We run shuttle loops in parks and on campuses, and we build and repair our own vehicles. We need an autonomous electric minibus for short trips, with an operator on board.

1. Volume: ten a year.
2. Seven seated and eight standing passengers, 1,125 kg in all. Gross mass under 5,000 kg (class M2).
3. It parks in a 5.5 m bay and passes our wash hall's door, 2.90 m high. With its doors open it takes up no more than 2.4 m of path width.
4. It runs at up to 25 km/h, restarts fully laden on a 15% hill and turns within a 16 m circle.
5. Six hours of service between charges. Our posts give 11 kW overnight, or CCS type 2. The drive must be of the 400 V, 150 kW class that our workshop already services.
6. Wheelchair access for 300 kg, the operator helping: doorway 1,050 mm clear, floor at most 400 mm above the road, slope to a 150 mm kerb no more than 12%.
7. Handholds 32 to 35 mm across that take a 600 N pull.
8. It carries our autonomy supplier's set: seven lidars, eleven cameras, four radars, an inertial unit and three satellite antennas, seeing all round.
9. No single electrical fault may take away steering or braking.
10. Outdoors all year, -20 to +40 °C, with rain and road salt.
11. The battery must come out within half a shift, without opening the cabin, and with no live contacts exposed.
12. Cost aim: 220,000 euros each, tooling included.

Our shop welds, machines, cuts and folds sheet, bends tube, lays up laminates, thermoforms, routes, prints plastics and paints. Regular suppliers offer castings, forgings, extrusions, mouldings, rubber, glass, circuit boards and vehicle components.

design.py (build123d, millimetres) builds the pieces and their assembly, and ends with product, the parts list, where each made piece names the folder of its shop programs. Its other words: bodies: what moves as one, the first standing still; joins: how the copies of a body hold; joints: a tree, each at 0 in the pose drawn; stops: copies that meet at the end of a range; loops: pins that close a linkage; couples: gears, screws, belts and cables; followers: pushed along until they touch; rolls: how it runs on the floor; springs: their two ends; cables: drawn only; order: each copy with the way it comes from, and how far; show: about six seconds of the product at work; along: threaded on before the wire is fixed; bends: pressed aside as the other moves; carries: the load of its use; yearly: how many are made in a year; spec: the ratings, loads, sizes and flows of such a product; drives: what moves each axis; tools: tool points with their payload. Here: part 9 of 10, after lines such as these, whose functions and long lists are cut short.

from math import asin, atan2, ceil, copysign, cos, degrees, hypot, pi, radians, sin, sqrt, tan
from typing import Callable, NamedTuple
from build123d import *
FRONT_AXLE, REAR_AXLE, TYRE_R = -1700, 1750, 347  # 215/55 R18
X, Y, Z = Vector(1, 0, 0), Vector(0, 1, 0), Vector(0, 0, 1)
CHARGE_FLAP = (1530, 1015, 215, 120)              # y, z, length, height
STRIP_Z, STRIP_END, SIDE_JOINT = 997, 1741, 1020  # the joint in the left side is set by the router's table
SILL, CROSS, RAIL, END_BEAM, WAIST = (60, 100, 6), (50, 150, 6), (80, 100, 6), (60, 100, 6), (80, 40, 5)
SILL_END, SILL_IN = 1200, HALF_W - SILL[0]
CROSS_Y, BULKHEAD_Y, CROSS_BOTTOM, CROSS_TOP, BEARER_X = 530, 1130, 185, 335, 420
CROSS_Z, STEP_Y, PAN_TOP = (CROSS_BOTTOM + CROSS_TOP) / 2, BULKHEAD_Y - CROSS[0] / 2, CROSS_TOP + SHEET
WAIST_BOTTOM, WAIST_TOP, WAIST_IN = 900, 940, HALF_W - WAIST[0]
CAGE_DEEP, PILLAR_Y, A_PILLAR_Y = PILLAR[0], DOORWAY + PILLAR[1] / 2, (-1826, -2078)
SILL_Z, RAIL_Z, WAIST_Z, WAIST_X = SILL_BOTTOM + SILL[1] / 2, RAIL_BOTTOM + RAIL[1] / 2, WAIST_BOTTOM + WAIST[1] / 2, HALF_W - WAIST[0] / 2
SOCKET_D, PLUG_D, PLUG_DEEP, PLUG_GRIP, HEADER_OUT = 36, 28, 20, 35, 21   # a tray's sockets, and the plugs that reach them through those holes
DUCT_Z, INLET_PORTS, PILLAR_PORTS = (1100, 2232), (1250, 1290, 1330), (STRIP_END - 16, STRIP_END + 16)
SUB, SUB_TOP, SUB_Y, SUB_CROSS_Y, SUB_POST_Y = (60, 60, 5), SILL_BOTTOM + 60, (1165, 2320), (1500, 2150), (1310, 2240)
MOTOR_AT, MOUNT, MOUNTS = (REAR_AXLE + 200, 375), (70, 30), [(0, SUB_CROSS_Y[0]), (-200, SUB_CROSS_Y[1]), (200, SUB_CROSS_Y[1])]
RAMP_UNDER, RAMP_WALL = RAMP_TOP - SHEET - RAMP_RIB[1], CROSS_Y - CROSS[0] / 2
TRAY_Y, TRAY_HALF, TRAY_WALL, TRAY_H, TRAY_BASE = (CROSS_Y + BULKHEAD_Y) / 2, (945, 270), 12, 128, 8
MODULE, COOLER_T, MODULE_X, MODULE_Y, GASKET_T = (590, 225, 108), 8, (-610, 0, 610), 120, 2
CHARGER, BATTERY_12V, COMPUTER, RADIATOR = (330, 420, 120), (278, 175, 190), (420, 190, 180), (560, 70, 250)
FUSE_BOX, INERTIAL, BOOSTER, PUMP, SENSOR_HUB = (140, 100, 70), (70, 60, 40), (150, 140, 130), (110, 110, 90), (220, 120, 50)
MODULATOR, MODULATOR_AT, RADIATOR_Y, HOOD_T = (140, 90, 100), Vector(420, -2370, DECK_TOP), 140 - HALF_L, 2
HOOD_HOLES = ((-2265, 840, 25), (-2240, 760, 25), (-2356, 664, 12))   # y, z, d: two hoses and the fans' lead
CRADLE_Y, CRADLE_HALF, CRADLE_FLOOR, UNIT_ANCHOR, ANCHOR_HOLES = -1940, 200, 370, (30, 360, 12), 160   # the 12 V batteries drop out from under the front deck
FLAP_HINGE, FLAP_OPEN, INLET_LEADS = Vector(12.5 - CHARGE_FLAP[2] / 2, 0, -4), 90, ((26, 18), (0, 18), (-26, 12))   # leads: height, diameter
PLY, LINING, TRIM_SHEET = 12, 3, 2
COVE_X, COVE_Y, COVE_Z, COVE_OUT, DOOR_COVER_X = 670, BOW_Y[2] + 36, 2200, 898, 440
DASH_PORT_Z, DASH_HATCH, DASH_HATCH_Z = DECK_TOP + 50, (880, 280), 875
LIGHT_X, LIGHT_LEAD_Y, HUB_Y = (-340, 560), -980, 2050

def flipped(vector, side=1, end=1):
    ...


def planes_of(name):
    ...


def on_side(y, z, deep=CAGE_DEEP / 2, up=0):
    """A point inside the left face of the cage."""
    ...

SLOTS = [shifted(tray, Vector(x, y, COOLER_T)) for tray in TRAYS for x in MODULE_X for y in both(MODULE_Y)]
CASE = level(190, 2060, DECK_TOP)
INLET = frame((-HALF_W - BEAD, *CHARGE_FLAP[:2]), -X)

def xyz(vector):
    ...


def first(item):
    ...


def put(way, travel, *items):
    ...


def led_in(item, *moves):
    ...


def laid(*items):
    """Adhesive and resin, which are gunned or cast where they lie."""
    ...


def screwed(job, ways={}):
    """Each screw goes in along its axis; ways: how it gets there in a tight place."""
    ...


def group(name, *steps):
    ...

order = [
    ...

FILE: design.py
    *put((1, 0, 0), 40, "Belt angle-1"),
    *put((0, -1, 0), 600, "Left rail leg-1"),
    *put((0, -1, 0), 630, "Right rail leg-1"),
    *put((0, -1, 0), 470, "Left corner rail-1", "Right corner rail-1"),
    *put((0, 0, 1), 1610, "Front screen prop-1"),
    *put((0, 0, 1), 1530, "Screen rail-1"),
    *put((0, 0, 1), 1610, "Rear screen prop-1", "Rear screen prop-2"),
    *put((0, 1, 0), 730, "Screen hoop-1"),
    *put((0.9995, 0, 0.0305), 130, "Left cant rail-1"),
    *put((-0.9995, 0, 0.0305), 130, "Right cant rail-1", "Right cant rail-2"),
    *put((-1, 0, 0), 130, "Door header-1"),
    *put((0, -1, 0), 390, "Cant tie-1", "Cant tie-2"),
    *put((0, 0, 1), 280, "Cant tie-3", "Cant tie-4"),
    *put((0, -1, 0), 160, "Front cant rail-1"),
    *put((0, 1, 0), 160, "Rear cant rail-1"),
    *put((0, 1, 0), 130, "Screen post-1"),
    *put((0, -1, 0), 140, "Step plate-1"),
    *put((0, 0, 1), 260, "Corner bow-1", "Corner bow-2", "Corner bow-3", "Corner bow-4"),
    *put((0.9995, 0, 0.0305), 140, "Band post-1"),
    *put((-0.9995, 0, 0.0305), 140, "Band post-2"),
    *put((0.9995, 0, 0.0305), 140, "Band post-3"),
    *put((-0.9995, 0, 0.0305), 140, "Band post-4"),
    *put((0.9995, 0, 0.0305), 140, "Band post-5", "Band post-6", "Band post-7"),
    *put((-0.9995, 0, 0.0305), 140, "Band post-8"),
    *put((0, 0, 1), 20, "Left roof rail-1"),
    *put((0, 0, 1), 70, "Right roof rail-1"),
    *put((0, -1, 0), 390, "Roof tie-1"),
    *put((0, 0, 1), 70, "Roof tie-2", "Roof tie-3", "Roof tie-4", "Front roof rail-1", "Rear roof rail-1"),
    *put((0.9995, 0, 0.0305), 1950, "Door arm-1"),
    led_in("Door arm-2", (12, 0, 0), (0, 0, 300)),
    *put((0, 0, 1), 270, "Door arm post-1", "Door arm post-2", "Actuator beam-1"),
    led_in("Roof bow-1", (0, 400, 0), (0, 0, -90), (1940, 0, 0)),
    led_in("Roof bow-2", (0, -400, 0), (0, 0, -90), (1940, 0, 0)),
    led_in("Pole bow-1", (0, 0, -90), (0, -1350, 0)),
    led_in("Pole bow-2", (0, 0, -90), (0, 1350, 0)),
    led_in("End bow-1", (0, 0, -90), (0, -720, 0)),
    led_in("End bow-2", (0, 0, -90), (0, 720, 0)),
    led_in("Ceiling batten-1", (0, 0, -750), (0, -1410, 0)),
    led_in("Ceiling batten-2", (0, 0, -150), (0, -1750, 0)),
    led_in("Ceiling batten-3", (0, 0, -150), (1950, 0, 0)),
    led_in("Ceiling batten-4", (0, 0, -750), (1950, 0, 0)),
    *put((0, 0, 1), 20, "Roof post-1"),
    *put((0, 0, 1), 170, "Roof post-2", "Roof post-3", "Roof post-4", "Roof post-5", "Roof post-6", "Roof post-7", "Roof post-8"),
    *put((0, 0, 1), 20, "Roof bearer-1"),
    *put((0, 0, 1), 50, "Roof bearer-2"),
    *put((0, 0, 1), 210, "Pump bearer-1", "Pump bearer-2"),
    *put((0, 0, 1), 40, "Roof cross tube-1", "Roof cross tube-2", "Roof cross tube-3", "Roof cross tube-4", "Roof cross tube-5", "Roof cross tube-6", "Roof cross tube-7", "Roof cross tube-8",
        "Roof cross tube-9", "Roof cross tube-10", "Hatch trimmer-1", "Hatch trimmer-2", "Hatch trimmer-3", "Hatch trimmer-4"),
    *screwed("frame nuts", {"Rivet nut M6-1": [(0, 0, -25), (-440, 0, 0)], "Rivet nut M6-2": [(0, 0, -25), (-440, 0, 0)], "Rivet nut M6-3": [(0, 0, 60), (0, -170, 0)],
        "Rivet nut M6-4": [(0, 0, 60), (0, -170, 0)], "Rivet nut M6-9": [(0, 0, 60), (0, -170, 0)], "Rivet nut M6-10": [(0, 0, 60), (0, -170, 0)],
        "Rivet nut M6-13": [(0, 0, 60), (0, 170, 0)], "Rivet nut M6-14": [(0, 0, 60), (0, 170, 0)], "Rivet nut M6-17": [(0, 0, 60), (0, -170, 0)],
        "Rivet nut M6-18": [(0, 0, 60), (0, -170, 0)], "Rivet nut M6-21": [(0, 0, 60), (0, 170, 0)], "Rivet nut M6-22": [(0, 0, 60), (0, 170, 0)],
        "Rivet nut M6-25": [(0, 0, 25), (0, 960, 0)], "Rivet nut M6-26": [(0, 0, 25), (0, 1370, 0)], "Rivet nut M6-29": [(0, 0, 25), (0, 1980, 0)],
        "Rivet nut M6-30": [(0, 0, 25), (0, 1010, 0)], "Rivet nut M6-33": [(0, 0, 25), (0, -1520, 0)], "Rivet nut M6-34": [(0, 0, 25), (0, -550, 0)]}),
    led_in("Cable bush-1", (50, 0, 0), (0, 0, -120)),
    led_in("Cable bush-2", (0, 0, 50), (-70, 0, 0)),
    led_in("Cable bush-3", (0, 0, 50), (-70, 0, 0)),
    led_in("Cable bush-4", (0, 0, 50), (-70, 0, 0)),
    *put((0, 0, -1), 790, "Cable bush-5", "Cable bush-6", "Cable bush-7"),
    *put((0, 0, -1), 750, "Blanking plug-1", "Blanking plug-2", "Blanking plug-3", "Blanking plug-4"),
    *put((0, 1, 0), 740, "Pillar grommet-1"),
    led_in("Pillar grommet-2", (0, -12, 0), (-2020, 0, 0)),
    *put((0, 1, 0), 740, "Pillar grommet-3"),
    led_in("Pillar grommet-4", (0, -12, 0), (120, 0, 0)),
    *put((0, 1, 0), 740, "Pillar grommet-5"),
    led_in("Pillar grommet-6", (0, -12, 0), (-80, 0, 0)),
    *put((0, 1, 0), 740, "Pillar grommet-7"),
    led_in("Pillar grommet-8", (0, -12, 0), (-120, 0, 0)),
    *put((0, 0, 1), 2180, "Deck grommet-1", "Deck grommet-2", "Deck grommet-3", "Deck grommet-4", "Deck grommet-5", "Deck grommet-6"),
    # Axles
    group("left lower arm",
        first("Lower arm-1"),
        *put((-1, 0, 0), 20, "Arm eye-1"),
        *put((0, 0, 1), 60, "Arm eye-2"),
        led_in(["Pivot bush-1", "Bush sleeve-1"], (0, 90, 0), (0, 0, 60)),
        led_in(["Pivot bush-2", "Bush sleeve-2"], (0, -90, 0), (0, 0, 60)),
        *put((0, 0, -1), 110, ["Ball joint-1", "Ball joint stud-1"]),
        *screwed("left ball joint"),
    ),
    group("left trailing arm",
        first("Trailing tube-1"),
        *put((-1, 0, 0), 220, "Trailing blade-2"),
        *put((-1, 0, 0), 40, "Trailing blade-1"),
        *put((1, 0, 0), 30, "Hub carrier-1"),
        *put((-1, 0, 0), 60, "Arm eye-5"),
        *put((1, 0, 0), 240, "Arm eye-6"),
        *put((-1, 0, 0), 240, "Arm eye-9", ["Damper bearing-1", "Damper sleeve-1"]),
        led_in(["Damper bearing-3", "Damper sleeve-3"], (90, 0, 0), (0, 0, -80)),
        led_in(["Damper bearing-4", "Damper sleeve-4"], (-90, 0, 0), (0, 0, -80)),
        *put((1, 0, 0), 30, ["Hub bearing-3", "Hub-3"]),
        *screwed("rear left hub"),
        *put((1, 0, 0), 80, "Brake disc-3"),
        *put((0, 1, 0), 100, "Caliper-3"),
        *screwed("rear left caliper"),
    ),
    group("left upright",
        first("Left knuckle-1"),
        *put((1, 0, 0), 30, ["Hub bearing-1", "Hub-1"]),
        *screwed("front left hub"),
        *put((1, 0, 0), 80, "Brake disc-1"),
        *put((0, -1, 0), 90, "Caliper-1"),
        *screwed("front left caliper"),
        *put((-0.199, 0.0253, 0.9797), 110, ["Strut-1", "Strut rod-1", "Front spring-1", "Top mount-1"]),
        *screwed("left strut"),
    ),
    group("right lower arm",
        first("Lower arm-2"),
        *put((1, 0, 0), 20, "Arm eye-3"),
        *put((0, 0, 1), 60, "Arm eye-4"),
        led_in(["Pivot bush-3", "Bush sleeve-3"], (0, 90, 0), (0, 0, 60)),
        led_in(["Pivot bush-4", "Bush sleeve-4"], (0, -90, 0), (0, 0, 60)),
        *put((0, 0, -1), 110, ["Ball joint-2", "Ball joint stud-2"]),
        *screwed("right ball joint"),
    ),
    group("right trailing arm",
        first("Trailing tube-2"),
        *put((1, 0, 0), 220, "Trailing blade-4"),
        *put((1, 0, 0), 40, "Trailing blade-3"),
        *put((-1, 0, 0), 30, "Hub carrier-2"),
        *put((1, 0, 0), 60, "Arm eye-7"),
        *put((-1, 0, 0), 240, "Arm eye-8"),
        *put((1, 0, 0), 240, "Arm eye-10", ["Damper bearing-2", "Damper sleeve-2"]),
        led_in(["Damper bearing-5", "Damper sleeve-5"], (-90, 0, 0), (0, 0, -80)),
        led_in(["Damper bearing-6", "Damper sleeve-6"], (90, 0, 0), (0, 0, -80)),
        *put((-1, 0, 0), 30, ["Hub bearing-4", "Hub-4"]),
        *screwed("rear right hub"),
        *put((-1, 0, 0), 80, "Brake disc-4"),
        *put((0, 1, 0), 100, "Caliper-4"),
        *screwed("rear right caliper"),
    ),

    group("right upright",
        first("Right knuckle-1"),
        *put((-1, 0, 0), 30, ["Hub bearing-2", "Hub-2"]),
        *screwed("front right hub"),
        *put((-1, 0, 0), 80, "Brake disc-2"),
        *put((0, -1, 0), 90, "Caliper-2"),
        *screwed("front right caliper"),
        *put((0.199, 0.0253, 0.9797), 110, ["Strut-2", "Strut rod-2", "Front spring-2", "Top mount-2"]),
        *screwed("right strut"),
    ),
    group("front axle",
        first("Subframe rail-1"),
        *put((-1, 0, 0), 20, "Subframe cross tube-1"),
        *put((0, 0, 1), 70, "Subframe cross tube-3"),
        *put((-1, 0, 0), 20, "Subframe rail-2"),
        *put((0, 0, 1), 20, "Subframe post-1"),
        *put((-1, 0, 0), 70, "Subframe post-2"),
        *put((1, 0, 0), 70, "Subframe post-5"),
        *put((-1, 0, 0), 70, "Subframe post-6"),
        *put((0, 0, 1), 20, "Subframe flange-1"),
        *put((0, 0, 1), 30, "Subframe flange-2", "Subframe flange-3", "Subframe flange-4"),
        *put((0, 0, 1), 270, "Mount pad-1", "Mount pad-2"),
        *put((1, 0, 0), 30, "Pivot lug-1"),
        *put((0, 0, -1), 70, "Pivot lug-2", "Pivot lug-3", "Pivot lug-4"),
        *put((-1, 0, 0), 30, "Pivot lug-5"),
        *put((0, 0, -1), 70, "Pivot lug-6", "Pivot lug-7", "Pivot lug-8"),
        *put((1, 0, 0), 60, "@left lower arm"),
        *put((-1, 0, 0), 60, "@right lower arm"),
        *screwed("lower arms"),
        *put((0, 0, 1), 260, ["Steering gear-1", "Steering rack-1", "Tie rod-1", "Tie rod-2", "Tie rod stud-1", "Tie rod stud-2"]),
        *screwed("steering gear", {"Bolt M14x30-9": [(0, 0, 240)], "Bolt M14x30-10": [(0, 0, 240)]}),
        *put((0, 0, 1), 330, "@left upright"),
        *put((0, 0, 1), 830, "@right upright"),
        *screwed("knuckles", {"Nut M16-1": [(-600, 0, 0), (0, 0, -140)], "Nut M16-3": [(600, 0, 0), (0, 0, -140)]}),
    ),
    group("rear axle",
        first("Subframe rail-3"),
        *put((-1, 0, 0), 20, "Subframe cross tube-2"),
        *put((0, 0, 1), 70, "Subframe cross tube-4"),
        *put((-1, 0, 0), 20, "Subframe rail-4"),
        *put((0, 0, 1), 20, "Subframe post-3"),
        *put((-1, 0, 0), 70, "Subframe post-4"),
        *put((1, 0, 0), 70, "Subframe post-7"),
        *put((-1, 0, 0), 70, "Subframe post-8"),
        *put((0, 0, 1), 20, "Subframe flange-5"),
        *put((0, 0, 1), 30, "Subframe flange-6", "Subframe flange-7", "Subframe flange-8"),
        *put((0, 0, 1), 270, "Mount pad-3"),
        *put((0, 1, 0), 210, "Mount pad-4", "Mount pad-5"),
        *put((0, 0, 1), 270, "Drive mount-1", "Drive mount-2", "Drive mount-3"),
        *put((0, 0, 1), 280, ["Transaxle-1", "Transaxle output-1", "Transaxle output-2"]),
        *put((0, 0, 1), 310, "Rebound pad-1", "Rebound pad-2", "Rebound pad-3"),
        *put((0, 0, 1), 340, "Mount sleeve-1", "Mount sleeve-2", "Mount sleeve-3"),
        *screwed("transaxle"),
        *put((1, 0, 0), 270, ["Drive shaft-1", "Outer joint-1"]),
        *put((-1, 0, 0), 270, ["Drive shaft-2", "Outer joint-2"]),
        *put((1, 0, 0), 490, "@left trailing arm"),
        *put((-1, 0, 0), 490, "@right trailing arm"),
        *screwed("drive shafts"),
        *put((0, 0, 1), 340, "Anti-roll bar-1"),
        *screwed("left roll bar", {"Bolt M14x30-3": [(-750, 0, 0), (0, 0, -130)], "Bolt M14x30-4": [(0, 0, 310)]}),
        *screwed("right roll bar", {"Bolt M14x30-7": [(750, 0, 0), (0, 0, -130)], "Bolt M14x30-8": [(0, 0, 310)]}),
        *put((0, 0, 1), 200, ["Damper-1", "Damper rod-1", "Rear spring-1", "Top mount-3"]),
        *put((0, -1, 0), 610, ["Damper-2", "Damper rod-2", "Rear spring-2", "Top mount-4"]),
        *screwed("dampers"),
    ),
    *put((0, 0, -1), 840, "@front axle", "@rear axle"),
    *screwed("subframes"),
    *screwed("top mounts"),
    *screwed("trailing arms", {"Bolt M14x100-5": [(-130, 0, 0), (0, 0, -100)], "Nut M14-5": [(0, 0, -100)], "Bolt M14x100-6": [(0, 0, -100)], "Nut M14-6": [(0, 0, -100)],
        "Bolt M14x100-7": [(130, 0, 0), (0, 0, -100)], "Nut M14-7": [(0, 0, -100)], "Bolt M14x100-8": [(0, 0, -100)], "Nut M14-8": [(0, 0, -100)]}),
    # Ramp and battery
    *laid("Rail bed-1", "Rail bed-2"),
    *put((-1, 0, 0), 1230, ["Ramp rail-1", "Ramp block-1"], ["Ramp rail-2", "Ramp block-2"]),
    *screwed("ramp rails", {"Screw M5x20-7": [(0, 750, 0), (-130, 0, 0)], "Screw M5x20-8": [(0, 750, 0), (0, 0, -150)], "Screw M5x20-9": [(0, 750, 0), (0, 0, -150)],
        "Screw M5x20-10": [(0, 750, 0), (0, 0, -150)], "Screw M5x20-11": [(0, 750, 0), (0, 0, -150)], "Screw M5x20-12": [(0, -750, 0), (-130, 0, 0)],
        "Screw M5x20-13": [(0, -750, 0), (0, 0, -150)], "Screw M5x20-14": [(0, -750, 0), (0, 0, -150)], "Screw M5x20-15": [(0, -750, 0), (0, 0, -150)],
        "Screw M5x20-16": [(0, -750, 0), (0, 0, -150)]}),
    group("ramp carriage",
        first("Ramp bridge-1"),
        *put((0, 0, -1), 20, "Ramp cheek-1"),
        *put((0, 1, 0), 20, "Ramp cheek-2"),
    ),
    *put((0, 0, -1), 170, "@ramp carriage"),
    *screwed("ramp carriage", {"Screw M5x16-21": [(25, 0, 0), (0, 0, -160)]}),
    group("ramp",
        first("Ramp deck-1"),
        *put((0, 0, -1), 40, "Ramp rib-1", "Ramp rib-2", "Ramp rib-3", "Ramp side rib-1", "Ramp side rib-2", "Ramp cross rib-1", "Ramp cross rib-2", "Ramp cross rib-3", "Ramp cross rib-4",
            "Ramp cross rib-5", "Ramp cross rib-6", "Ramp cross rib-7", "Ramp cross rib-8"),
        *put((0, 0, -1), 30, "Tail lever-1"),
        *put((0, 1, 0), 30, "Tail lever-2"),
        *put((0, -1, 0), 20, "Roller post-1"),
        *put((0, 1, 0), 20, "Roller post-2"),
        *screwed("ramp nuts"),
        *put((0, -1, 0), 30, "Tail roller-1"),
        *put((0, 1, 0), 30, "Tail roller-2"),
    ),
    led_in("@ramp", (0, 0, -90), (250, 0, 0), (0, 0, -80)),
    *put((0, 0, -1), 160, "Pivot washer-5", "Pivot washer-6"),
    led_in("Ramp pin-1", (0, 50, 0), (0, 0, -160)),
    led_in("Ramp pin-2", (0, -50, 0), (0, 0, -160)),
    *screwed("ramp stops"),
    *put((0, 0, -1), 160, ["Ramp motor-1", "Ramp screw-1", "Ramp nut-1", "Ramp bearing-1"]),
    *screwed("ramp drive"),
    *screwed("ramp nut"),
    *put((0, 0, -1), 160, "Charger-1"),
    *screwed("charger"),
    group("front battery",
        first("Tray base-1"),
        *put((0, 0, 1), 20, "Inner tray side-1"),
        *put((0, -1, 0), 80, "Outer tray side-1"),
        *put((-1, 0, 0), 40, "Tray end-1"),
        *put((1, 0, 0), 40, "Tray end-2"),
        *put((0, 0, 1), 140, "Cooling plate-1"),
        *put((0, 1, 0), 100, "Power socket-1", "Power socket-2", "Signal socket-1"),
        *put((0, 1, 0), 80, "Coolant socket-1"),
        *put((0, -1, 0), 80, "Coolant socket-2"),
        *put((0, 1, 0), 80, "Port cap-1"),
        *put((0, -1, 0), 80, "Port cap-2", "Port cap-3", "Port cap-4", "Port cap-5", "Port cap-6", "Burst vent-1"),
        *put((0, 0, 1), 130, "Battery module-1", "Battery module-2", "Battery module-3", "Battery module-4", "Battery module-5", ["Contactor box-1", "Service plug-1"]),
        *screwed("front modules"),
        *put((0, 0, 1), 40, "Lid gasket-1"),
        *put((0, 0, 1), 30, "Front tray lid-1"),
        *screwed("front tray lid"),
    ),
    group("rear battery",
        first("Tray base-2"),
        *put((0, 0, 1), 20, "Inner tray side-2"),
        *put((0, 1, 0), 80, "Outer tray side-2"),
        *put((-1, 0, 0), 40, "Tray end-3"),
        *put((1, 0, 0), 40, "Tray end-4"),
        *put((0, 0, 1), 140, "Cooling plate-2"),
        *put((0, -1, 0), 100, "Power socket-3", "Power socket-4", "Power socket-5"),
        *put((0, 1, 0), 100, "Power socket-6", "Power socket-7", "Power socket-8", "Power socket-9"),
        *put((0, -1, 0), 100, "Signal socket-2"),
        *put((0, 1, 0), 100, "Signal socket-3"),
        *put((0, -1, 0), 80, "Coolant socket-3"),
        *put((0, 1, 0), 80, "Coolant socket-4", "Burst vent-2"),
        *put((0, 0, 1), 130, "Battery module-6", "Battery module-7", "Battery module-8", "Battery module-9", "Battery monitor-1", ["Contactor box-2", "Service plug-2"]),
        *screwed("rear modules", {"Screw M8x45-23": [(0, 0, 120)], "Screw M8x45-24": [(0, 0, 120)]}),
        *put((0, 0, 1), 40, "Lid gasket-2"),
        *put((0, 0, 1), 30, "Rear tray lid-1"),
        *screwed("rear tray lid"),
    ),
    *put((0, 0, -1), 170, "@front battery", "@rear battery"),
    *screwed("trays"),
    led_in("Power plug-1", (0, 250, 0), (0, 0, -120)),
    led_in("Power plug-2", (0, 750, 0), (0, 0, -120)),
    led_in("Power plug-3", (0, -250, 0), (0, 0, -120)),
    led_in("Power plug-4", (0, -250, 0), (0, 0, -120)),
    led_in("Power plug-5", (0, -750, 0), (0, 0, -120)),
    led_in("Power plug-6", (0, 150, 0), (0, 0, -120)),
    led_in("Power plug-7", (0, 150, 0), (0, 0, -120)),
    led_in("Power plug-8", (0, 150, 0), (0, 0, -120)),
    led_in("Power plug-9", (0, 150, 0), (0, 0, -120)),
    led_in("Signal plug-1", (0, 250, 0), (0, 0, -120)),
    led_in("Signal plug-2", (0, -250, 0), (0, 0, -120)),
    led_in("Signal plug-3", (0, 150, 0), (0, 0, -120)),
    led_in("Coolant plug-1", (0, 400, 0), (0, 0, -120)),
    *put((0, -1, 0), 1420, "Coolant plug-2"),
    led_in("Coolant plug-3", (0, -400, 0), (0, 0, -120)),
    led_in("Coolant plug-4", (0, 150, 0), (0, 0, -120)),
    *put((0, 0, -1), 30, "Ramp pan-1"),
    *screwed("ramp pan"),
    # Units, lamps and displays
    group("12 V batteries",
        first("Battery cradle-1"),
        *screwed("cradle nuts"),
        *put((0, 0, 1), 240, "Auxiliary battery-1", "Auxiliary battery-2"),
        *screwed("12 V batteries"),
    ),
    *put((0, 0, -1), 440, "@12 V batteries"),
    *screwed("cradle"),
    *put((0, 0, -1), 460, "Horn-1"),
    *screwed("horn"),
    *put((0, 1, 0), 300, "Computer-1"),
    *put((0.9995, 0, 0.0305), 1340, "Radiator-1"),
    led_in("Brake booster-1", (0, 0, 12), (560, 0, 0)),
    led_in("Coolant pump-1", (0, 0, 20), (-500, 0, 0)),
    *put((0, 0, 1), 2180, "Fuse box-1"),
    led_in("Fuse box-2", (0, 0, 1200), (0, -210, 0)),
    *put((0, 0, 1), 2180, "Inertial unit-1"),
    led_in("Brake modulator-1", (0, 0, 1200), (0, -190, 0)),
    group("controller case",
        first("Controller case-1"),
        *put((0, 0, 1), 50, "Threaded insert-1", "Threaded insert-2", "Threaded insert-3", "Threaded insert-4"),
        *put((0, 0, 1), 20, "Threaded insert-5", "Threaded insert-6"),
        *put((0, 0, 1), 40, "Cable entry-1", "Cable entry-2"),
    ),
    *put((0, 0, 1), 2180, "@controller case"),
    *screwed("deck units", {"Bolt M8x20-21": [(0, 4890, 0)], "Bolt M8x20-22": [(550, 0, 0)]}),
    led_in("Radiator hood-1", (0, 0, 150), (0, 750, 0), (0, 0, 2020)),
    *screwed("hood"),
    *put((0, 0, 1), 2160, "Controller board-1"),
    *screwed("controller"),
    *put((0, 0, 1), 2140, "Controller lid-1"),
    *screwed("controller lid"),
    *put((0, -1, 0), 90, ["Headlamp-1", "Headlamp ring-1"], ["Headlamp-2", "Headlamp ring-2"]),
    *put((0, -1, 0), 110, ["Headlamp-3", "Headlamp ring-3"], ["Headlamp-4", "Headlamp ring-4"]),
    *screwed("headlamps", {"Screw M5x10-1": [(0, 0, 60), (0, -110, 0)], "Screw M5x10-2": [(0, 0, 60), (0, -110, 0)], "Screw M5x10-3": [(0, 0, 60), (0, -110, 0)],
        "Screw M5x10-4": [(0, 0, 60), (0, -110, 0)], "Screw M5x10-5": [(290, 0, 0)], "Screw M5x10-6": [(240, 0, 0)], "Screw M5x10-7": [(-240, 0, 0)],
        "Screw M5x10-8": [(0, 0, 1200), (0, -130, 0)]}),
    *put((0, -1, 0), 70, "White LED board-1", "White LED board-2", "White LED board-3", "White LED board-4"),
    *put((0, 1, 0), 50, "Red LED board-1", "Red LED board-2", "Red LED board-3", "Red LED board-4"),
    *screwed("lamp boards"),
    *put((0, -1, 0), 70, "Lamp seal-1"),
    *put((0, 1, 0), 50, "Tail light strip-1"),
    *put((0, -1, 0), 60, "Radar-1", "Radar-2", "Radar-3"),
    *put((0, 1, 0), 60, "Radar-4"),
    *screwed("radars"),
    group("charge port",
        first("Inlet box-1"),
        *put((-1, 0, 0), 80, "Charge inlet-1"),
        *screwed("inlet"),
        *put((-1, 0, 0), 20, "Flap magnet-1"),
        *put((-1, 0, 0), 40, "Threaded insert-7", "Threaded insert-8"),
        *put((-1, 0, 0), 30, ["Flap hinge-1", "Flap hinge leaf-1"]),
        *screwed("flap hinge"),
    ),
    *put((-1, 0, 0), 90, "@charge port"),
    led_in("Small display-1", (0, 90, 0), (0, 0, 490)),
    led_in("Small display-2", (0, -90, 0), (0, 0, 490)),
    led_in("Large display-1", (0, 90, 0), (0, 0, 490)),
    led_in("Large display-2", (0, -90, 0), (0, 0, 490)),
    led_in("Large display-3", (899.55, 0, -27.45), (0, 0, -400), (-1040, 0, 0)),
    led_in("Side display-1", (-899.55, 0, -27.45), (0, 0, -400), (1040, 0, 0)),
    led_in("Side display-2", (899.55, 0, -27.45), (0, 0, -400), (0, -1590, 0)),
    *screwed("displays", {"Button screw M6x16-1": [(0, 0, -60), (0, -180, 0)], "Button screw M6x16-2": [(0, 0, -60), (0, -180, 0)], "Button screw M6x16-5": [(0, 0, -60), (0, 180, 0)],
        "Button screw M6x16-6": [(0, 0, -60), (0, 180, 0)], "Button screw M6x16-9": [(0, 0, -60), (0, -180, 0)], "Button screw M6x16-10": [(0, 25.12, 479.34)],
        "Button screw M6x16-13": [(0, 0, -60), (0, 180, 0)], "Button screw M6x16-14": [(0, 0, -60), (0, 180, 0)], "Button screw M6x16-17": [(0, 0, 60), (0, 960, 0)],
        "Button screw M6x16-18": [(0, 0, 60), (0, 1370, 0)], "Button screw M6x16-21": [(0, 0, 60), (-1940, 0, 0)], "Button screw M6x16-22": [(0, 0, 60), (0, 1010, 0)],
        "Button screw M6x16-25": [(0, 0, 60), (0, -1520, 0)], "Button screw M6x16-26": [(0, 0, 60), (0, -550, 0)]}),
    # Floor and door gear
    led_in("Front floor-1", (0, 0, 25), (0, 1200, 0), (-2000, 0, 0)),
    led_in("Rear floor-1", (0, 0, 25), (0, -400, 0), (-1990, 0, 0)),
    led_in("Middle floor-1", (0, 0, 400), (-2000, 0, 0)),
    *put((-1, 0, 0), 90, "Threshold seal-1"),
    led_in("Floor cover-1", (0, 0, 750), (0, 3340, 0)),
    *put((0, 0, 1), 2450, "Floor cover-2"),
    group("front door column",
        first("Door column-1"),
        *put((-0.0305, 0, -0.9995), 40, "Guide arm-1"),
        *put((0.0305, 0, 0.9995), 180, "Guide arm-2"),
        led_in("Guide roller-1", (0.37, 0, 11.99), (-40, 0, 0)),
        *put((0.0305, 0, 0.9995), 180, "Guide roller-2"),
    ),
    *put((-0.9995, 0, 0.0305), 200, "@front door column"),
    group("rear door column",
        first("Door column-2"),
        *put((-0.0305, 0, -0.9995), 40, "Guide arm-3"),
        *put((0.0305, 0, 0.9995), 180, "Guide arm-4"),
        led_in("Guide roller-3", (0.37, 0, 11.99), (-40, 0, 0)),
        *put((0.0305, 0, 0.9995), 180, "Guide roller-4"),
    ),
    *put((-0.9995, 0, 0.0305), 200, "@rear door column"),
    *put((-0.9995, 0, 0.0305), 200, "Pivot washer-1", "Pivot washer-3"),
    led_in("Pivot washer-2", (0.95, 0, 30.99), (-190, 0, 0)),
    led_in("Pivot washer-4", (0.95, 0, 30.99), (-190, 0, 0)),
    led_in("Guide pivot-1", (-0.92, 0, -29.99), (-130, 0, 0)),
    led_in("Guide pivot-2", (0.98, 0, 31.99), (-190, 0, 0)),
    led_in("Guide pivot-3", (-0.92, 0, -29.99), (-130, 0, 0)),
    led_in("Guide pivot-4", (0.98, 0, 31.99), (-190, 0, 0)),
    group("door gear",
        first("Door carrier-1"),
        *put((0, 0, -1), 20, ["Leaf track-1", "Leaf block-1", "Leaf block-2"]),
        *screwed("leaf track", {"Screw M6x25-1": [(0, 0, -30)], "Screw M6x25-2": [(0, 0, -30)], "Screw M6x25-3": [(0, 0, -30)], "Screw M6x25-4": [(0, 0, -30)], "Screw M6x25-5": [(0, 0, -30)],
            "Screw M6x25-6": [(0, 0, -30)], "Screw M6x25-7": [(0, 0, -30)], "Screw M6x25-8": [(0, 0, -30)]}),
        *put((0, 0, -1), 40, ["Door motor-1", "Door screw-1", "Door nut-1", "Door nut-2"]),
        *screwed("door motor"),
        *put((0, 0, -1), 50, "Leaf hanger-1"),
        *put((0, 0, -1), 150, "Leaf hanger-2"),
        *screwed("leaf hangers", {"Screw M6x20-5": [(0, 0, -130)], "Screw M6x20-6": [(0, 0, -140)], "Screw M6x20-7": [(0, 0, -130)], "Screw M6x20-8": [(0, 0, -140)],
            "Screw M6x20-9": [(0, 0, -140)], "Screw M6x20-10": [(0, 0, -130)], "Screw M6x20-11": [(0, 0, -140)], "Screw M6x20-12": [(0, 0, -130)]}),
    ),
    led_in(["Plug rail-1", "Plug block-1"], (0, 0, -12), (-380, 0, 0)),
    led_in(["Plug rail-2", "Plug block-2"], (0, 0, -12), (-380, 0, 0)),
    *screwed("plug rails", {"Screw M5x20-1": [(0, 0, -25), (-190, 0, 0)], "Screw M5x20-2": [(0, 0, -25), (-250, 0, 0)], "Screw M5x20-3": [(0, 0, -25), (-370, 0, 0)],
        "Screw M5x20-4": [(0, 0, -25), (-190, 0, 0)], "Screw M5x20-5": [(0, 0, -25), (-250, 0, 0)], "Screw M5x20-6": [(0, 0, -25), (-370, 0, 0)]}),
    led_in(["Plug actuator-1", "Plug actuator rod-1"], (249.88, 0, -7.62), (0, 0, 530)),
    *screwed("plug actuator", {"Screw M6x20-1": [(0, 0, -25), (-440, 0, 0)], "Screw M6x20-2": [(0, 0, -25), (-440, 0, 0)]}),
    led_in("@door gear", (-60, 0, 1.8), (-370, 0, 0)),
    *screwed("door carrier", {"Screw M5x16-1": [(1780, 0, 0)], "Screw M5x16-2": [(1780, 0, 0)], "Screw M5x16-3": [(1740, 0, 0)], "Screw M5x16-4": [(1740, 0, 0)],
        "Screw M5x16-5": [(1780, 0, 0)], "Screw M5x16-6": [(1780, 0, 0)], "Screw M5x16-7": [(1740, 0, 0)], "Screw M5x16-8": [(1740, 0, 0)], "Screw M6x16-1": [(1200, 0, 0), (0, 0, 550)],
        "Screw M6x16-2": [(1200, 0, 0), (0, 0, 550)]}),
    # Cabin
    led_in("Left wall panel-1", (-250, 0, 0), (0, 0, 1200), (0, 3610, 0)),
    led_in("Wall return-1", (150, 0, 0), (0, 0, 2430)),
    led_in("Wall return-2", (1600, 0, 0), (0, 0, 2430)),
    led_in("Right wall panel-1", (50, 0, 0), (0, 0, 2440)),
    led_in("Right wall panel-2", (50, 0, 0), (0, 0, 2440)),
    led_in("Partition-1", (-600, 0, 0), (0, 1600, 0), (-1350, 0, 0)),
    *screwed("partition"),
    group("front dash",
        first("Dash-1"),
        *put((0, 0, 1), 20, "Screen bracket-1"),
        *put((0, 1, 0), 150, "Operator screen-1"),
        *screwed("screen"),
    ),
    led_in("@front dash", (0, 0, 600), (0, -350, 0)),
    led_in("Dash-2", (0, 0, 400), (0, -250, 0), (0, 0, 1770)),
    *screwed("dashes"),
    *screwed("dash nuts"),
    led_in("Deck grommet-7", (0, 12, 0), (740, 0, 0)),
    led_in("Deck grommet-8", (0, 12, 0), (-740, 0, 0)),
    led_in("Deck grommet-9", (0, -12, 0), (740, 0, 0)),
    led_in("Deck grommet-10", (0, -12, 0), (-740, 0, 0)),
    *put((0, 0, 1), 2090, "Front dash lid-1", "Rear dash lid-1"),
    *screwed("dash lids"),
    led_in("Left window panel-1", (-22.9, 0, 749.65), (0, -4300, 0)),
    *put((0, -1, 0), 1630, "Right window panel-1"),
    led_in("Right window panel-2", (0, -1600, 0), (-110, 0, 0)),
    *put((0, -1, 0), 650, "A pillar cover-1", "A pillar cover-2"),
    *put((0, 1, 0), 830, "Rear pillar cover-1", "Rear pillar cover-2"),
    led_in("Slanted pillar cover-1", (-12, 0, 0), (0, -2840, 0)),
    led_in("Front console-1", (1600, 0, 0), (0, 1200, 0), (-1850, 0, 0)),
    led_in("Rear console-1", (250, 0, 0), (60, 0, 0), (0, 0, 1850)),
    *screwed("console nuts", {"Rivet nut M6-41": [(0, -750, 0), (-230, 0, 0)], "Rivet nut M6-42": [(0, -1200, 0), (-240, 0, 0)], "Rivet nut M6-49": [(60, 0, 0), (0, 0, 1780)],
        "Rivet nut M6-50": [(60, 0, 0), (0, 0, 1720)]}),
    *put((0.0305, 0, 0.9995), 850, "Emergency release-1", "Emergency release-2"),
    *put((0, -1, 0), 1720, "Intercom-1"),
    *put((0, 1, 0), 1720, "Intercom-2"),
    *screwed("consoles"),
    *put((0, -1, 0), 1710, "Door button-5"),
    *put((0, 1, 0), 1710, "Door button-6"),
    led_in("Door light-1", (90, 0, 0), (0, 0, 1500)),
    led_in("Door light-2", (90, 0, 0), (0, 0, 1500)),
    *put((0, 1, 0), 4510, ["Stop station-1", "Stop button-1"]),
    *screwed("stop station"),
    *put((0, 0, 1), 2180, "Seat pedestal-1", "Seat pedestal-2"),
    led_in("Seat pedestal-3", (0, 0, 900), (0, 860, 0)),
    led_in("Seat pedestal-4", (0, 0, 1200), (0, -4460, 0)),
    led_in("Seat pedestal-5", (0, 0, 900), (0, 860, 0)),
    led_in("Seat pedestal-6", (0, 750, 0), (-1710, 0, 0)),
    led_in("Seat pedestal-7", (0, 1600, 0), (0, 0, 2440)),
    *screwed("pedestals", {"Bolt M10x25-1": [(0, -400, 0), (0, 0, 2160)], "Bolt M10x25-2": [(0, 250, 0), (0, 0, 2160)], "Bolt M10x25-3": [(-60, 0, 0), (0, 0, 2170)],
        "Bolt M10x25-4": [(-60, 0, 0), (0, 0, 2170)], "Bolt M10x25-5": [(0, 400, 0), (0, 0, 2160)], "Bolt M10x25-6": [(-60, 0, 0), (0, 0, 2170)], "Bolt M10x25-7": [(60, 0, 0), (0, 0, 2170)],
        "Bolt M10x25-8": [(60, 0, 0), (0, 0, 2170)], "Bolt M10x25-9": [(0, 400, 0), (0, 0, 2160)], "Bolt M10x25-10": [(60, 0, 0), (0, 0, 2170)], "Bolt M10x35-13": [(130, 0, 0), (0, 0, 2430)],
        "Bolt M10x35-14": [(130, 0, 0), (0, 0, 2430)], "Bolt M10x35-15": [(60, 0, 0), (0, 0, 2430)], "Bolt M10x35-16": [(60, 0, 0), (0, 0, 2430)]}),
    led_in("Seat-1", (0, 0, 600), (880, 0, 0)),
    led_in("Seat-2", (0, 0, 600), (-1180, 0, 0)),
    led_in("Seat-3", (0, 0, 400), (0, 930, 0)),
    led_in("Seat-4", (0, -1600, 0), (-1260, 0, 0)),
    led_in("Seat-5", (0, 0, 400), (0, 930, 0)),
    led_in("Seat-6", (0, 0, 900), (640, 0, 0)),
    led_in("Seat-7", (0, 750, 0), (-1420, 0, 0)),
    *screwed("seats", {"Bolt M10x20-1": [(0, 450, 0), (-1440, 0, 0)], "Bolt M10x20-2": [(0, 0, -25), (650, 0, 0)], "Bolt M10x20-3": [(-260, 0, 0), (0, 0, 1800)],
        "Bolt M10x20-4": [(-950, 0, 0)], "Bolt M10x20-5": [(0, 450, 0), (-650, 0, 0)], "Bolt M10x20-6": [(0, 60, 0), (-650, 0, 0)], "Bolt M10x20-7": [(0, 450, 0), (1030, 0, 0)],
        "Bolt M10x20-8": [(0, 60, 0), (1030, 0, 0)], "Bolt M10x20-9": [(0, 450, 0), (650, 0, 0)], "Bolt M10x20-10": [(0, 60, 0), (650, 0, 0)], "Bolt M10x20-11": [(0, 450, 0), (-1680, 0, 0)],
        "Bolt M10x20-12": [(0, 60, 0), (-1680, 0, 0)], "Bolt M10x20-13": [(0, 450, 0), (-1220, 0, 0)], "Bolt M10x20-14": [(0, 60, 0), (-1220, 0, 0)]}),
    group("front leaf",
        first("Centre stile-1"),
        *put((0, -1, 0), 20, "Leaf rail-1"),
        *put((1, 0, 0), 120, "Leaf rail-3"),
        *put((-1, 0, 0), 50, "Leaf rail-5"),
        *put((1, 0, 0), 80, "Middle leaf rail-1"),
        *put((-1, 0, 0), 60, "Kick rail-1"),
        *put((0, -1, 0), 20, "Outer stile-1"),
        *put((1, 0, 0), 70, "Guide channel-1"),
        *put((1, 0, 0), 20, "Guide channel-2"),
        led_in("Lead bush-1", (1.52, 0, 49.98), (-80, 0, 0)),
        *screwed("front leaf nuts"),
        *put((0, 1, 0), 20, "Centre seal-1"),
        *put((0, -1, 0), 20, "Edge seal-1"),
        *put((0, 0, -1), 20, "Foot seal-1"),
        *put((1, 0, 0), 90, "Leaf lining-1"),
        *laid("Leaf bead-1"),
        *put((-1, 0, 0), 40, "Front door skin-1"),
    ),
    group("rear leaf",
        first("Centre stile-2"),
        *put((0, 1, 0), 20, "Leaf rail-2"),
        *put((1, 0, 0), 120, "Leaf rail-4"),
        *put((-1, 0, 0), 50, "Leaf rail-6"),
        *put((1, 0, 0), 80, "Middle leaf rail-2"),
        *put((-1, 0, 0), 60, "Kick rail-2"),
        *put((0, 1, 0), 20, "Outer stile-2"),
        *put((1, 0, 0), 70, "Guide channel-3"),
        *put((1, 0, 0), 20, "Guide channel-4"),
        led_in("Lead bush-2", (1.52, 0, 49.98), (-80, 0, 0)),
        *screwed("rear leaf nuts"),
        *put((0, -1, 0), 20, "Centre seal-2"),
        *put((0, 1, 0), 20, "Edge seal-2"),
        *put((0, 0, -1), 20, "Foot seal-2"),
        *put((1, 0, 0), 90, "Leaf lining-2"),
        *laid("Leaf bead-2"),
        *put((-1, 0, 0), 40, "Rear door skin-1"),
    ),
    led_in("@front leaf", (0.49, 0, 15.99), (-400, 0, 0), (-20, 0, 0)),
    led_in("@rear leaf", (0.49, 0, 15.99), (-400, 0, 0), (-20, 0, 0)),
    *screwed("leaves", {"Bolt M8x25-1": [(1950, 0, 0)], "Bolt M8x25-2": [(1950, 0, 0)], "Bolt M8x25-3": [(1950, 0, 0)], "Bolt M8x25-4": [(1950, 0, 0)], "Bolt M8x25-5": [(1950, 0, 0)],
        "Bolt M8x25-6": [(130, 0, 0), (0, 2480, 0)], "Bolt M8x25-7": [(130, 0, 0), (0, 2450, 0)], "Bolt M8x25-8": [(130, 0, 0), (0, 2450, 0)]}),
    *put((-0.9995, 0, 0.0305), 120, "Header seal-1"),
    led_in("Side cove-1", (0, 0, -400), (430, 0, 0)),
    led_in("Side cove-2", (900, 0, 0), (0, 0, -400), (1040, 0, 0)),
    led_in("Side cove-3", (0, 0, -400), (0, 1790, 0)),
    led_in("Side cove-4", (0, 400, 0), (0, 0, -750), (0, 1390, 0)),
    group("middle cove",
        first("Middle cove-1"),
        *put((-1, 0, 0), 120, "Camera-11"),
        *screwed("cabin camera"),
    ),
    led_in("@middle cove", (0, 0, -400), (0, 3230, 0)),
    led_in("Door cover-1", (750, 0, 0), (0, 0, -400), (0, -3230, 0)),
    *screwed("coves", {"Button screw M5x12-49": [(0, -1340, 0)], "Button screw M5x12-50": [(0, 1340, 0)], "Button screw M5x12-51": [(0, -1340, 0)], "Button screw M5x12-52": [(0, 1340, 0)],
        "Button screw M5x12-53": [(0, -690, 0)], "Button screw M5x12-54": [(0, 690, 0)], "Button screw M5x12-55": [(0, -690, 0)], "Button screw M5x12-56": [(0, 690, 0)],
        "Button screw M5x12-57": [(0, -2120, 0)], "Button screw M5x12-58": [(0, 2120, 0)], "Button screw M5x12-59": [(0, 2520, 0)], "Button screw M5x12-60": [(0, -2120, 0)],
        "Button screw M5x12-61": [(0, 2120, 0)], "Button screw M5x12-62": [(0, 2520, 0)]}),
    led_in("Middle ceiling-1", (0, 0, -750), (0, -3650, 0)),
    led_in("End ceiling-1", (0, 0, -400), (0, -1370, 0)),
    led_in("End ceiling-2", (0, 0, -750), (0, -4320, 0)),
    *put((0, 1, 0), 3510, "Light line-1", "Light line-2"),
    group("front pole",
        first("Pole-1"),
        *put((0, 0, -1), 20, "Rail foot-1"),
        *put((0, 0, 1), 20, "Rail foot-2"),
    ),
    led_in("@front pole", (-250, 0, 0), (0, -750, 0), (0, 0, 2170)),
    group("rear pole",
        first("Pole-2"),
        *put((0, 0, -1), 20, "Rail foot-5"),
        *put((0, 0, 1), 20, "Rail foot-6"),
    ),
    led_in("@rear pole", (0, 150, 0), (0, 0, 2180)),
    group("front door rail",
        first("Door rail-1"),
        *put((-1, 0, 0), 20, "Rail foot-3"),
        *put((-1, 0, 0), 60, "Rail foot-4"),
    ),
    led_in("@front door rail", (249.88, 0, -7.63), (0, -250, 0), (0, 0, 1790)),
    group("rear door rail",
        first("Door rail-2"),
        *put((-1, 0, 0), 20, "Rail foot-7"),
        *put((-1, 0, 0), 60, "Rail foot-8"),
    ),
    led_in("@rear door rail", (599.7, 0, -18.3), (0, 600, 0), (0, 0, 1800)),
    group("front grab rail",
        first("Front grab rail-1"),
        *put((-1, 0, 0), 20, "Rail foot-9"),
        *put((0, 1, 0), 20, "Rail foot-10"),
    ),
    *put((0, -1, 0), 1630, "@front grab rail"),
    group("rear grab rail",
        first("Rear grab rail-1"),
        *put((-1, 0, 0), 20, "Rail foot-11"),
        *put((0, -1, 0), 20, "Rail foot-12"),
    ),
    *put((0, 1, 0), 1630, "@rear grab rail"),
    *screwed("poles", {"Button screw M6x20-1": [(0, 0, 750), (-830, 0, 0)], "Button screw M6x20-2": [(0, 0, 750), (1200, 0, 0)], "Button screw M6x20-3": [(0, 0, -260), (0, -1340, 0)],
        "Button screw M6x20-4": [(0, 0, -260), (0, -1340, 0)], "Button screw M6x20-9": [(0, 0, 750), (-1200, 0, 0)], "Button screw M6x20-10": [(0, 0, 750), (830, 0, 0)],
        "Button screw M6x20-11": [(0, 0, -260), (0, 1340, 0)], "Button screw M6x20-12": [(0, 0, -260), (0, 1340, 0)]}),
    *screwed("door rails", {"Button screw M6x20-5": [(0, -750, 0), (-250, 0, 0)], "Button screw M6x20-6": [(0, 0, 260), (0, -1750, 0)], "Button screw M6x20-7": [(0, -1750, 0)],
        "Button screw M6x20-8": [(0, -1750, 0)], "Button screw M6x20-13": [(260, 0, 0), (0, 0, 1780)], "Button screw M6x20-14": [(0, 0, 260), (0, 1750, 0)],
        "Button screw M6x20-15": [(0, 1750, 0)], "Button screw M6x20-16": [(0, 1750, 0)]}),
    *screwed("grab rails"),
    # Skin and glass
    *laid("Glazing bead-1"),
    *put((0, -1, 0), 130, "Front band-1"),
    led_in(["Wiper motor-1", "Wiper spindle-1"], (0, 149.79, -7.84), (0, 0, 590)),
    *screwed("wiper motor", {"Screw M6x20-13": [(0, 25, 0), (0, 0, 520)], "Screw M6x20-14": [(0, 0, 130), (0, 4860, 0)]}),
    led_in("End cove-1", (0, 0, -400), (0, -710, 0)),
    led_in("End cove-2", (0, 0, -400), (1930, 0, 0)),
    *screwed("end coves", {"Button screw M5x12-63": [(0, 0, -1200), (0, -690, 0)], "Button screw M5x12-64": [(0, 0, -1200), (1550, 0, 0)],
        "Button screw M5x12-65": [(0, 0, -750), (0, -690, 0)], "Button screw M5x12-66": [(0, 0, -1200), (1050, 0, 0)], "Button screw M5x12-67": [(0, 0, -1200), (0, -690, 0)],
        "Button screw M5x12-68": [(0, 0, -1200), (550, 0, 0)]}),
    *put((0, -1, 0), 520, "Sensor hub-1"),
    *put((0, 0, 1), 580, "Sensor hub-2"),
    *screwed("sensor hubs"),
    *put((0, 1, 0), 130, "Rear band-1"),
    *put((-1, 0, 0), 90, "Right front band-1", "Door band-1", "Right rear band-1"),
    *put((1, 0, 0), 90, "Left front band-1", "Left rear band-1", "Left end band-1"),
    *put((1, 0, 0), 280, "Left front band corner-1", "Left rear band corner-1"),
    *put((-1, 0, 0), 280, "Right front band corner-1", "Right rear band corner-1"),
    group("dome pod 1",
        first("Dome pod-1"),
        *put((0, -1, 0), 50, "Camera-1"),
        *put((0, -1, 0), 60, "Dome lidar-1"),
        *screwed("dome pod 1"),
    ),
    *put((0, -0.9986, 0.0523), 140, "@dome pod 1"),
    group("dome pod 2",
        first("Dome pod-2"),
        *put((0, 1, 0), 50, "Camera-2"),
        *put((0, 1, 0), 60, "Dome lidar-2"),
        *screwed("dome pod 2"),
    ),
    *put((0, 0.9986, 0.0523), 140, "@dome pod 2"),
    group("dome pod 3",
        first("Dome pod-3"),
        *put((-1, 0, 0), 50, "Camera-3"),
        *put((-1, 0, 0), 60, "Dome lidar-3"),
        *screwed("dome pod 3"),
    ),
    *put((-1, 0, 0), 110, "@dome pod 3"),
    group("side dome pod 1",
        first("Side dome pod-1"),
        *put((1, 0, 0), 50, "Dome lidar-4"),
        *screwed("side dome pod 1"),
    ),
    *put((1, 0, 0), 100, "@side dome pod 1"),
    group("camera pod 1",
        first("Camera pod-1"),
        *put((1, 0, 0), 60, "Camera-4"),
        *screwed("camera pod 1"),
    ),
    *put((0.9995, 0, 0.0305), 120, "@camera pod 1"),
    group("front column pod 1",
        first("Front column pod-1"),
        *put((0, -0.9986, 0.0523), 60, "Camera-5"),
        *put((0, -1, 0), 60, "Camera-6"),
        *put((0, -1, 0), 70, "Camera-7"),
        *screwed("front column pod 1"),
    ),
    *put((0, -0.9986, 0.0523), 150, "@front column pod 1"),
    group("rear column pod 1",
        first("Rear column pod-1"),
        *put((0, 1, 0), 60, "Camera-8"),
        *put((0, 1, 0), 70, "Rear lidar-1"),
        *screwed("rear column pod 1"),
    ),
    *put((0, 0.9986, 0.0523), 150, "@rear column pod 1"),
    group("left corner pod 1",
        first("Left corner pod-1"),
        *put((0.5736, -0.8192, 0), 180, "Corner lidar-1", "Camera-9"),
        *screwed("left corner pod 1"),
    ),
    *put((0.5736, -0.8192, 0), 300, "@left corner pod 1"),
    group("right corner pod 1",
        first("Right corner pod-1"),
        *put((-0.5736, -0.8192, 0), 180, "Corner lidar-2", "Camera-10"),
        *screwed("right corner pod 1"),
    ),
    *put((-0.5736, -0.8192, 0), 300, "@right corner pod 1"),
    *laid("Skin bead-1"),
    *put((0, 0, -1), 100, "Front valance-1", "Rear valance-1"),
    *put((1, 0, 0), 90, "Sill cover-1"),
    *put((-1, 0, 0), 90, "Sill cover-2"),
    group("fascia",
        first("Fascia-1"),
        *put((0, 0, 1), 150, "Lamp diffuser-1"),
        *put((0, -1, 0), 20, "Lamp mask-1"),
        *put((0, 1, 0), 170, "Grille-1"),
        *put((0, 1, 0), 120, "Front indicator-1", "Front indicator-2"),
        *put((0, 1, 0), 180, "Fascia backing-1", "Fascia backing-2"),
        *put((0, -1, 0), 20, "Spacer strip-1", "Spacer strip-2"),
    ),
    *put((0, -1, 0), 190, "@fascia"),
    *put((0, 1, 0), 100, "Plate recess-1"),
    *put((0, 1, 0), 20, "Spacer strip-3", "Number plate-1"),
    *put((0, 1, 0), 70, "Reversing lamp-1"),
    *put((0, 0, -1), 120, "Plate holder-1"),
    *put((0, -1, 0), 170, "Bumper-1"),
    *put((0, -1, 0), 70, "Cowl-1"),
    group("tail panel",
        first("Tail panel-1"),
        *put((0, -1, 0), 100, "Stop lamp-1"),
    ),
    *put((0, 1, 0), 100, "@tail panel"),
    group("tail corner",
        first("Tail corner-1"),
        *put((0, -1, 0), 100, "Stop lamp-2"),
    ),
    *put((0, 1, 0), 110, "@tail corner"),
    *put((1, 0, 0), 30, "Left side panel-1"),
    *put((1, 0, 0), 60, "Belt strip-1"),
    *put((1, 0, 0), 40, "Side badge-1"),
    *put((-1, 0, 0), 270, "Right front wing-1"),
    *put((1, 0, 0), 280, "Left front wing-1"),
    *put((-1, 0, 0), 300, "Right rear wing-1"),
    *put((1, 0, 0), 300, "Left rear wing-1"),
    *put((0.9781, -0.2079, 0), 90, "Repeater-1"),
    *put((-0.9781, -0.2079, 0), 90, "Repeater-2"),
    *put((0, 1, 0), 140, "Tail bezel-1"),
    *put((0, 1, 0), 100, "Tail lens-1"),
    *put((0, 1, 0), 20, "Tail line-1"),
    *put((0, 1, 0), 100, ["Rear indicator-1", "Position lamp-1"], ["Rear indicator-2", "Position lamp-2"]),
    *put((-1, 0, 0), 40, "Service flap-1", "Service flap-2"),
    *screwed("flaps"),
    *put((-1, 0, 0), 40, "Charge flap-1"),
    *put((-1, 0, 0), 100, "Front door pane-1", "Rear door pane-1"),
    *put((-1, 0, 0), 60, "Door button-1", "Door button-2", "Door button-3", "Door button-4"),
    *put((-1, 0, 0), 100, "Right front pane-1", "Right rear pane-1"),
    *put((1, 0, 0), 100, "Left front pane-1", "Left rear pane-1"),
    *put((0, -1, 0), 680, "Windscreen-1"),
    *put((0, 1, 0), 780, "Left rear screen-1", "Right rear screen-1"),
    *put((0, -0.9986, 0.0523), 80, "Wiper arm-1"),
    *screwed("wiper arm"),
    *put((-1, 0, 0), 1290, "Wiper blade-1"),
    *screwed("wiper blade"),
    # Roof and wheels
    *put((0, 0, 1), 260, "Air duct-1", "Air duct-2"),
    *laid("Roof bead-1"),
    *put((0, 0, 1), 210, "Ribbed roof-1"),
    *put((0, 0, 1), 220, "Well roof-1", "Roof cap-1", "Roof cap-2"),
    *put((0, 0, 1), 80, ["Hatch frame-1", "Hatch seal-1", "Hatch lid-1", "Hatch handle-1"]),
    *put((0, 0, 1), 130, ["Hatch frame-2", "Hatch seal-2", "Hatch lid-2", "Hatch handle-2"]),
    *put((0, 0, 1), 230, "Well kerb-1"),
    *put((0, 0, 1), 210, "Kerb gasket-1"),
    *put((0, 0, 1), 230, "Heat pump-1"),
    *screwed("heat pump", {"Bolt M8x50-1": [(0, 0, 200)], "Bolt M8x50-2": [(0, 0, 200)], "Bolt M8x50-3": [(0, 0, 200)], "Bolt M8x50-4": [(0, 0, 200)]}),
    *put((0, 0, 1), 80, "Antenna-1", "Antenna-2", "Antenna-3"),
    *put((1, 0, 0), 230, ["Wheel-1", "Wheel face-1", "Tyre-1"]),
    *put((-1, 0, 0), 230, ["Wheel-2", "Wheel face-2", "Tyre-2"]),
    *put((1, 0, 0), 230, ["Wheel-3", "Wheel face-3", "Tyre-3"]),
    *put((-1, 0, 0), 230, ["Wheel-4", "Wheel face-4", "Tyre-4"]),
    *screwed("wheels"),
]


# ---- Cables and hoses
# Supply rails. The battery's two poles are drawn as two leads. The 12 V feeds to batteries and fuse boxes (50 mm2) and to steering, modulator and computer (25 mm2) are single cores,
# which return through earth straps and the frame. Every other cable is one sheath with all its cores, return and screen included; a bus pair is drawn as one with its feed
#   400 V, 375 A: five modules in the front tray and four in the rear one, in series, each tray through its own contactor box (two contactors, fuse, service plug)
#     -> rear box (precharge) -> inverter 375 A; through its 40 A fuse, charger and DC-DC converter 30 A and heat pump 13 A;
#     through its two charge contactors, which the battery monitor closes only on a locked plug, charge inlet 310 A
#   400 V three-phase, 16 A, with its earth: charge inlet -> charger. Trays, charger and heat pump are earthed to the frame by their bolts, the transaxle by a strap
#   12 V, 250 A: DC-DC converter and two fused batteries -> front and rear fuse box -> steering 75 A, brake booster 35 A, brake modulator 40 A, computer 50 A, lamps, fans and pump;
#     computer -> sensor hubs 30 A each; rear fuse box -> ramp 13 A; left battery, by leads of their own -> the rack's second motor and the brake modulator
#   5 V and 3.3 V, 0.3 A: regulators on the controller board -> its CAN transceivers and microcontroller
# Drivers and inputs
#   traction motor, resolver: inverter in the transaxle, CAN 1; parking motors and speed rings: brake modulator, CAN 1, drawn as one with each brake hose
#   steering motors, angle sensor: drivers in the rack, CAN 2; door, plug and ramp motors with encoders, limit switches, and the leaves' edges and buttons: drivers in each drive, CAN 3
#   wiper, lidars, cameras, displays, antennas, inner door buttons, intercoms, cabin lights: the nearer sensor hub; front radars and lamps, horn, fans, pump: front fuse box; rear ones: computer
#   stop button: two contacts, wired through both fuse boxes to the controller board's J1, and from its J2 to the contactor coils; opening them drops the 400 V and sets the brakes
# Coolant: pump -> front and rear cooling plate -> inverter and motor -> radiator -> pump. Air: cabin -> one duct -> heat pump -> the other duct
# Cooling air: grille -> radiator, under its hood -> deck -> road. Rain: roof well -> two drains down the rear pillars -> wheel arches
def cable(d, finish, *way):
    """Runs straight between points, (x, y, z) on the frame or (body, point), and bends with a radius of three diameters."""
    spots = [(p[0], Vector(p[1])) if isinstance(p, tuple) and isinstance(p[0], str) else ("frame", Vector(p)) for p in way]
    through = []
    for k, ((body, a), (next_body, b)) in enumerate(zip(spots, spots[1:])):
        heading, ease = (b - a).normalized(), min(3.2 * d, 0.45 * (b - a).length)
        through += [[body, xyz(a + heading * ease * (k > 0)), xyz(heading)], [next_body, xyz(b - heading * ease * (k < len(spots) - 2)), xyz(heading)]]
    return {"d": d, "finish": finish, "through": through}


def hub_port(end, x, z=25, side=1):
    """A socket on the outward (1) or inward (-1) face of a sensor hub."""
    return Vector(x, end * (HUB_Y + side * SENSOR_HUB[1] / 2), COVE_Z + TRIM_SHEET + z)


def to_hub(d, start, *way, end, x, z=25):
    port = hub_port(end, x, z)
    return cable(d, LOOM, start, *way, port + Y * end * 70, port)


def along_cove(side, y, end, z):
    """Along a side cove, and round the edge of the end cove's wall."""
    return [(side * 850, y, z), (side * 850, end * 1700, z), (side * 895, end * (COVE_Y - 60), z), (side * 895, end * (COVE_Y + 50), z), (side * 700, end * 2180, z)]


def along_sill(z, end):
    """From the left sill's end, inward behind the deck's step."""
    return [(SILL_RUN[0], end * UNDER_Y, z - 30), (800, end * UNDER_Y, z)]


def to_inlet(k, z):
    """Behind the rear step, and up past the right wheel housing into the inlet box."""
    y, high = 1215 + 25 * k, CHARGE_FLAP[1] + INLET_LEADS[k][0]
    return [(-500, UNDER_Y, z), (-958, UNDER_Y, z), (-960, y, z + 80), (-960, y, 720), (-WAIST_X, INLET_PORTS[k], 820), (-WAIST_X, INLET_PORTS[k], high), (INLET.offset(-57).origin.X, 1390, high),
            (INLET.offset(-57).origin.X, CHARGE_FLAP[0] - 64, high)]


def to_controller(x):
    """Up through the rear deck and the dash."""
    return [(330 + x, 2260, 520), (330 + x, 2260, DASH_PORT_Z), (330 + x, 2170, DASH_PORT_Z), (200 + x, 2160, 645), CASE.origin + Vector(x, 70, 24), CASE.origin + Vector(x, 46, 18)]


def to_rear_box(x, y, z):
    """From the left sill, beside the 12 V feed and so far off its line, up through the rear deck and the dash to the fuse box."""
    way = [*along_sill(UNDER_Z, 1), (-330, UNDER_Y, UNDER_Z), (-330, 2260 + y, UNDER_Z), (-330, 2260 + y, DASH_PORT_Z), (-330, 2060 + x, DASH_PORT_Z)]
    return [*(Vector(spot) + Vector(x, 0, z) for spot in way), REAR_BOX + Vector(-FUSE_BOX[0] / 2, x, 50 + z)]


def terminal(slot, side):
    return SLOTS[slot].from_local_coords((side * (MODULE[0] / 2 - 40), 70, MODULE[2] + 8))


def in_rear_tray(x):
    """A flat bar from an inner socket, over the modules to the contactor box."""
    y, top, box = TRAY_Y - MODULE_Y - MODULE[1] / 2, terminal(9, 1).Z + 2, SLOTS[9].origin + Vector(200, x / 3 - 320, MODULE[2])
    return [(x, y, PORT_Z), (x, y + 20, PORT_Z), (x, y + 20, top), (x, box.Y - 60, top), (box.X + 40, box.Y, top), box]


def down_rear_pillar(side, y, shift):
    """From its upper hole, down inside it and through the waist rail."""
    return [flipped(on_side(y, DUCT_Z[1], CAGE_DEEP / 2 + shift), side), (side * WAIST_X, y, WAIST_TOP + 60), (side * WAIST_X, y, WAIST_BOTTOM - 36)]


ORANGE, LOOM, HOSE, EARTH = "orange rubber", "black rubber", "dark grey rubber", "yellow rubber"

PORT_Z, UNDER_Z, UNDER_Y, SILL_RUN = CROSS_Z, 470, 1185, (SILL_IN + 8, 350)
INNER_PLUG, OUTER_PLUG, CHARGER_END = RAMP_WALL - PLUG_GRIP, BULKHEAD_Y + CROSS[0] / 2 + PLUG_GRIP, CHARGER[1] / 2
DUCT, AUX_TOP, CORE_BACK = [on_side(STRIP_END, z) for z in DUCT_Z], CRADLE_FLOOR + BATTERY_12V[2], RADIATOR_Y + RADIATOR[1] / 2
AUX_BACK = CRADLE_Y + BATTERY_12V[0] / 2
REAR_BOX, FRONT_BOX = (plane.origin for plane in planes_of("Fuse box"))
BUSBARS = [((5, -1), (3, 1)), ((3, -1), (1, 1)), ((1, -1), (0, -1)), ((0, 1), (2, -1)), ((2, 1), (4, -1)), ((4, 1), (5, 1)),
           ((9, 1), (11, -1)), ((11, 1), (8, 1)), ((8, -1), (6, 1)), ((6, -1), (7, -1)), ((7, 1), (9, -1))]
cables = [cable(4, ORANGE, terminal(*a), terminal(*b)) for a, b in BUSBARS] + [cable(4, ORANGE, *in_rear_tray(x)) for x in (640, 810, 900)] + [
    cable(18, ORANGE, (900, -INNER_PLUG, PORT_Z), (900, INNER_PLUG, PORT_Z)),
    cable(18, ORANGE, (810, -INNER_PLUG, PORT_Z), (810, -410, PORT_Z), (876, -270, PORT_Z), (876, 270, PORT_Z), (810, 410, PORT_Z), (810, INNER_PLUG, PORT_Z)),
    *(cable(18, ORANGE, (x, OUTER_PLUG, PORT_Z), (x, 1260, PORT_Z), (x - 100, 1400, 505), (x - 100, REAR_AXLE - 60, 505)) for x in (130, 220)),
    *(cable(18, ORANGE, (x, OUTER_PLUG, PORT_Z), (x, 1250, PORT_Z), (x, 1250, z), (-400, 1240, z), *to_inlet(k, z)) for k, (x, z) in enumerate(((40, 445), (-50, 420)))),
    cable(12, ORANGE, (855, 170, 290), (SILL_RUN[0], 230, 300), (SILL_RUN[0], 330, 365), *along_sill(395, 1), *to_inlet(2, 395)),
    cable(6, EARTH, (-230, *MOTOR_AT), (-300, *MOTOR_AT), (-340, SUB_CROSS_Y[1], 320), (-340, SUB_CROSS_Y[1], SUB_TOP)),
    cable(16, HOSE, (-240, CORE_BACK, 840), (-240, *HOOD_HOLES[0][:2]), (-380, *HOOD_HOLES[0][:2]), (-480, -2276, 800), (-570, -2276, 800)),
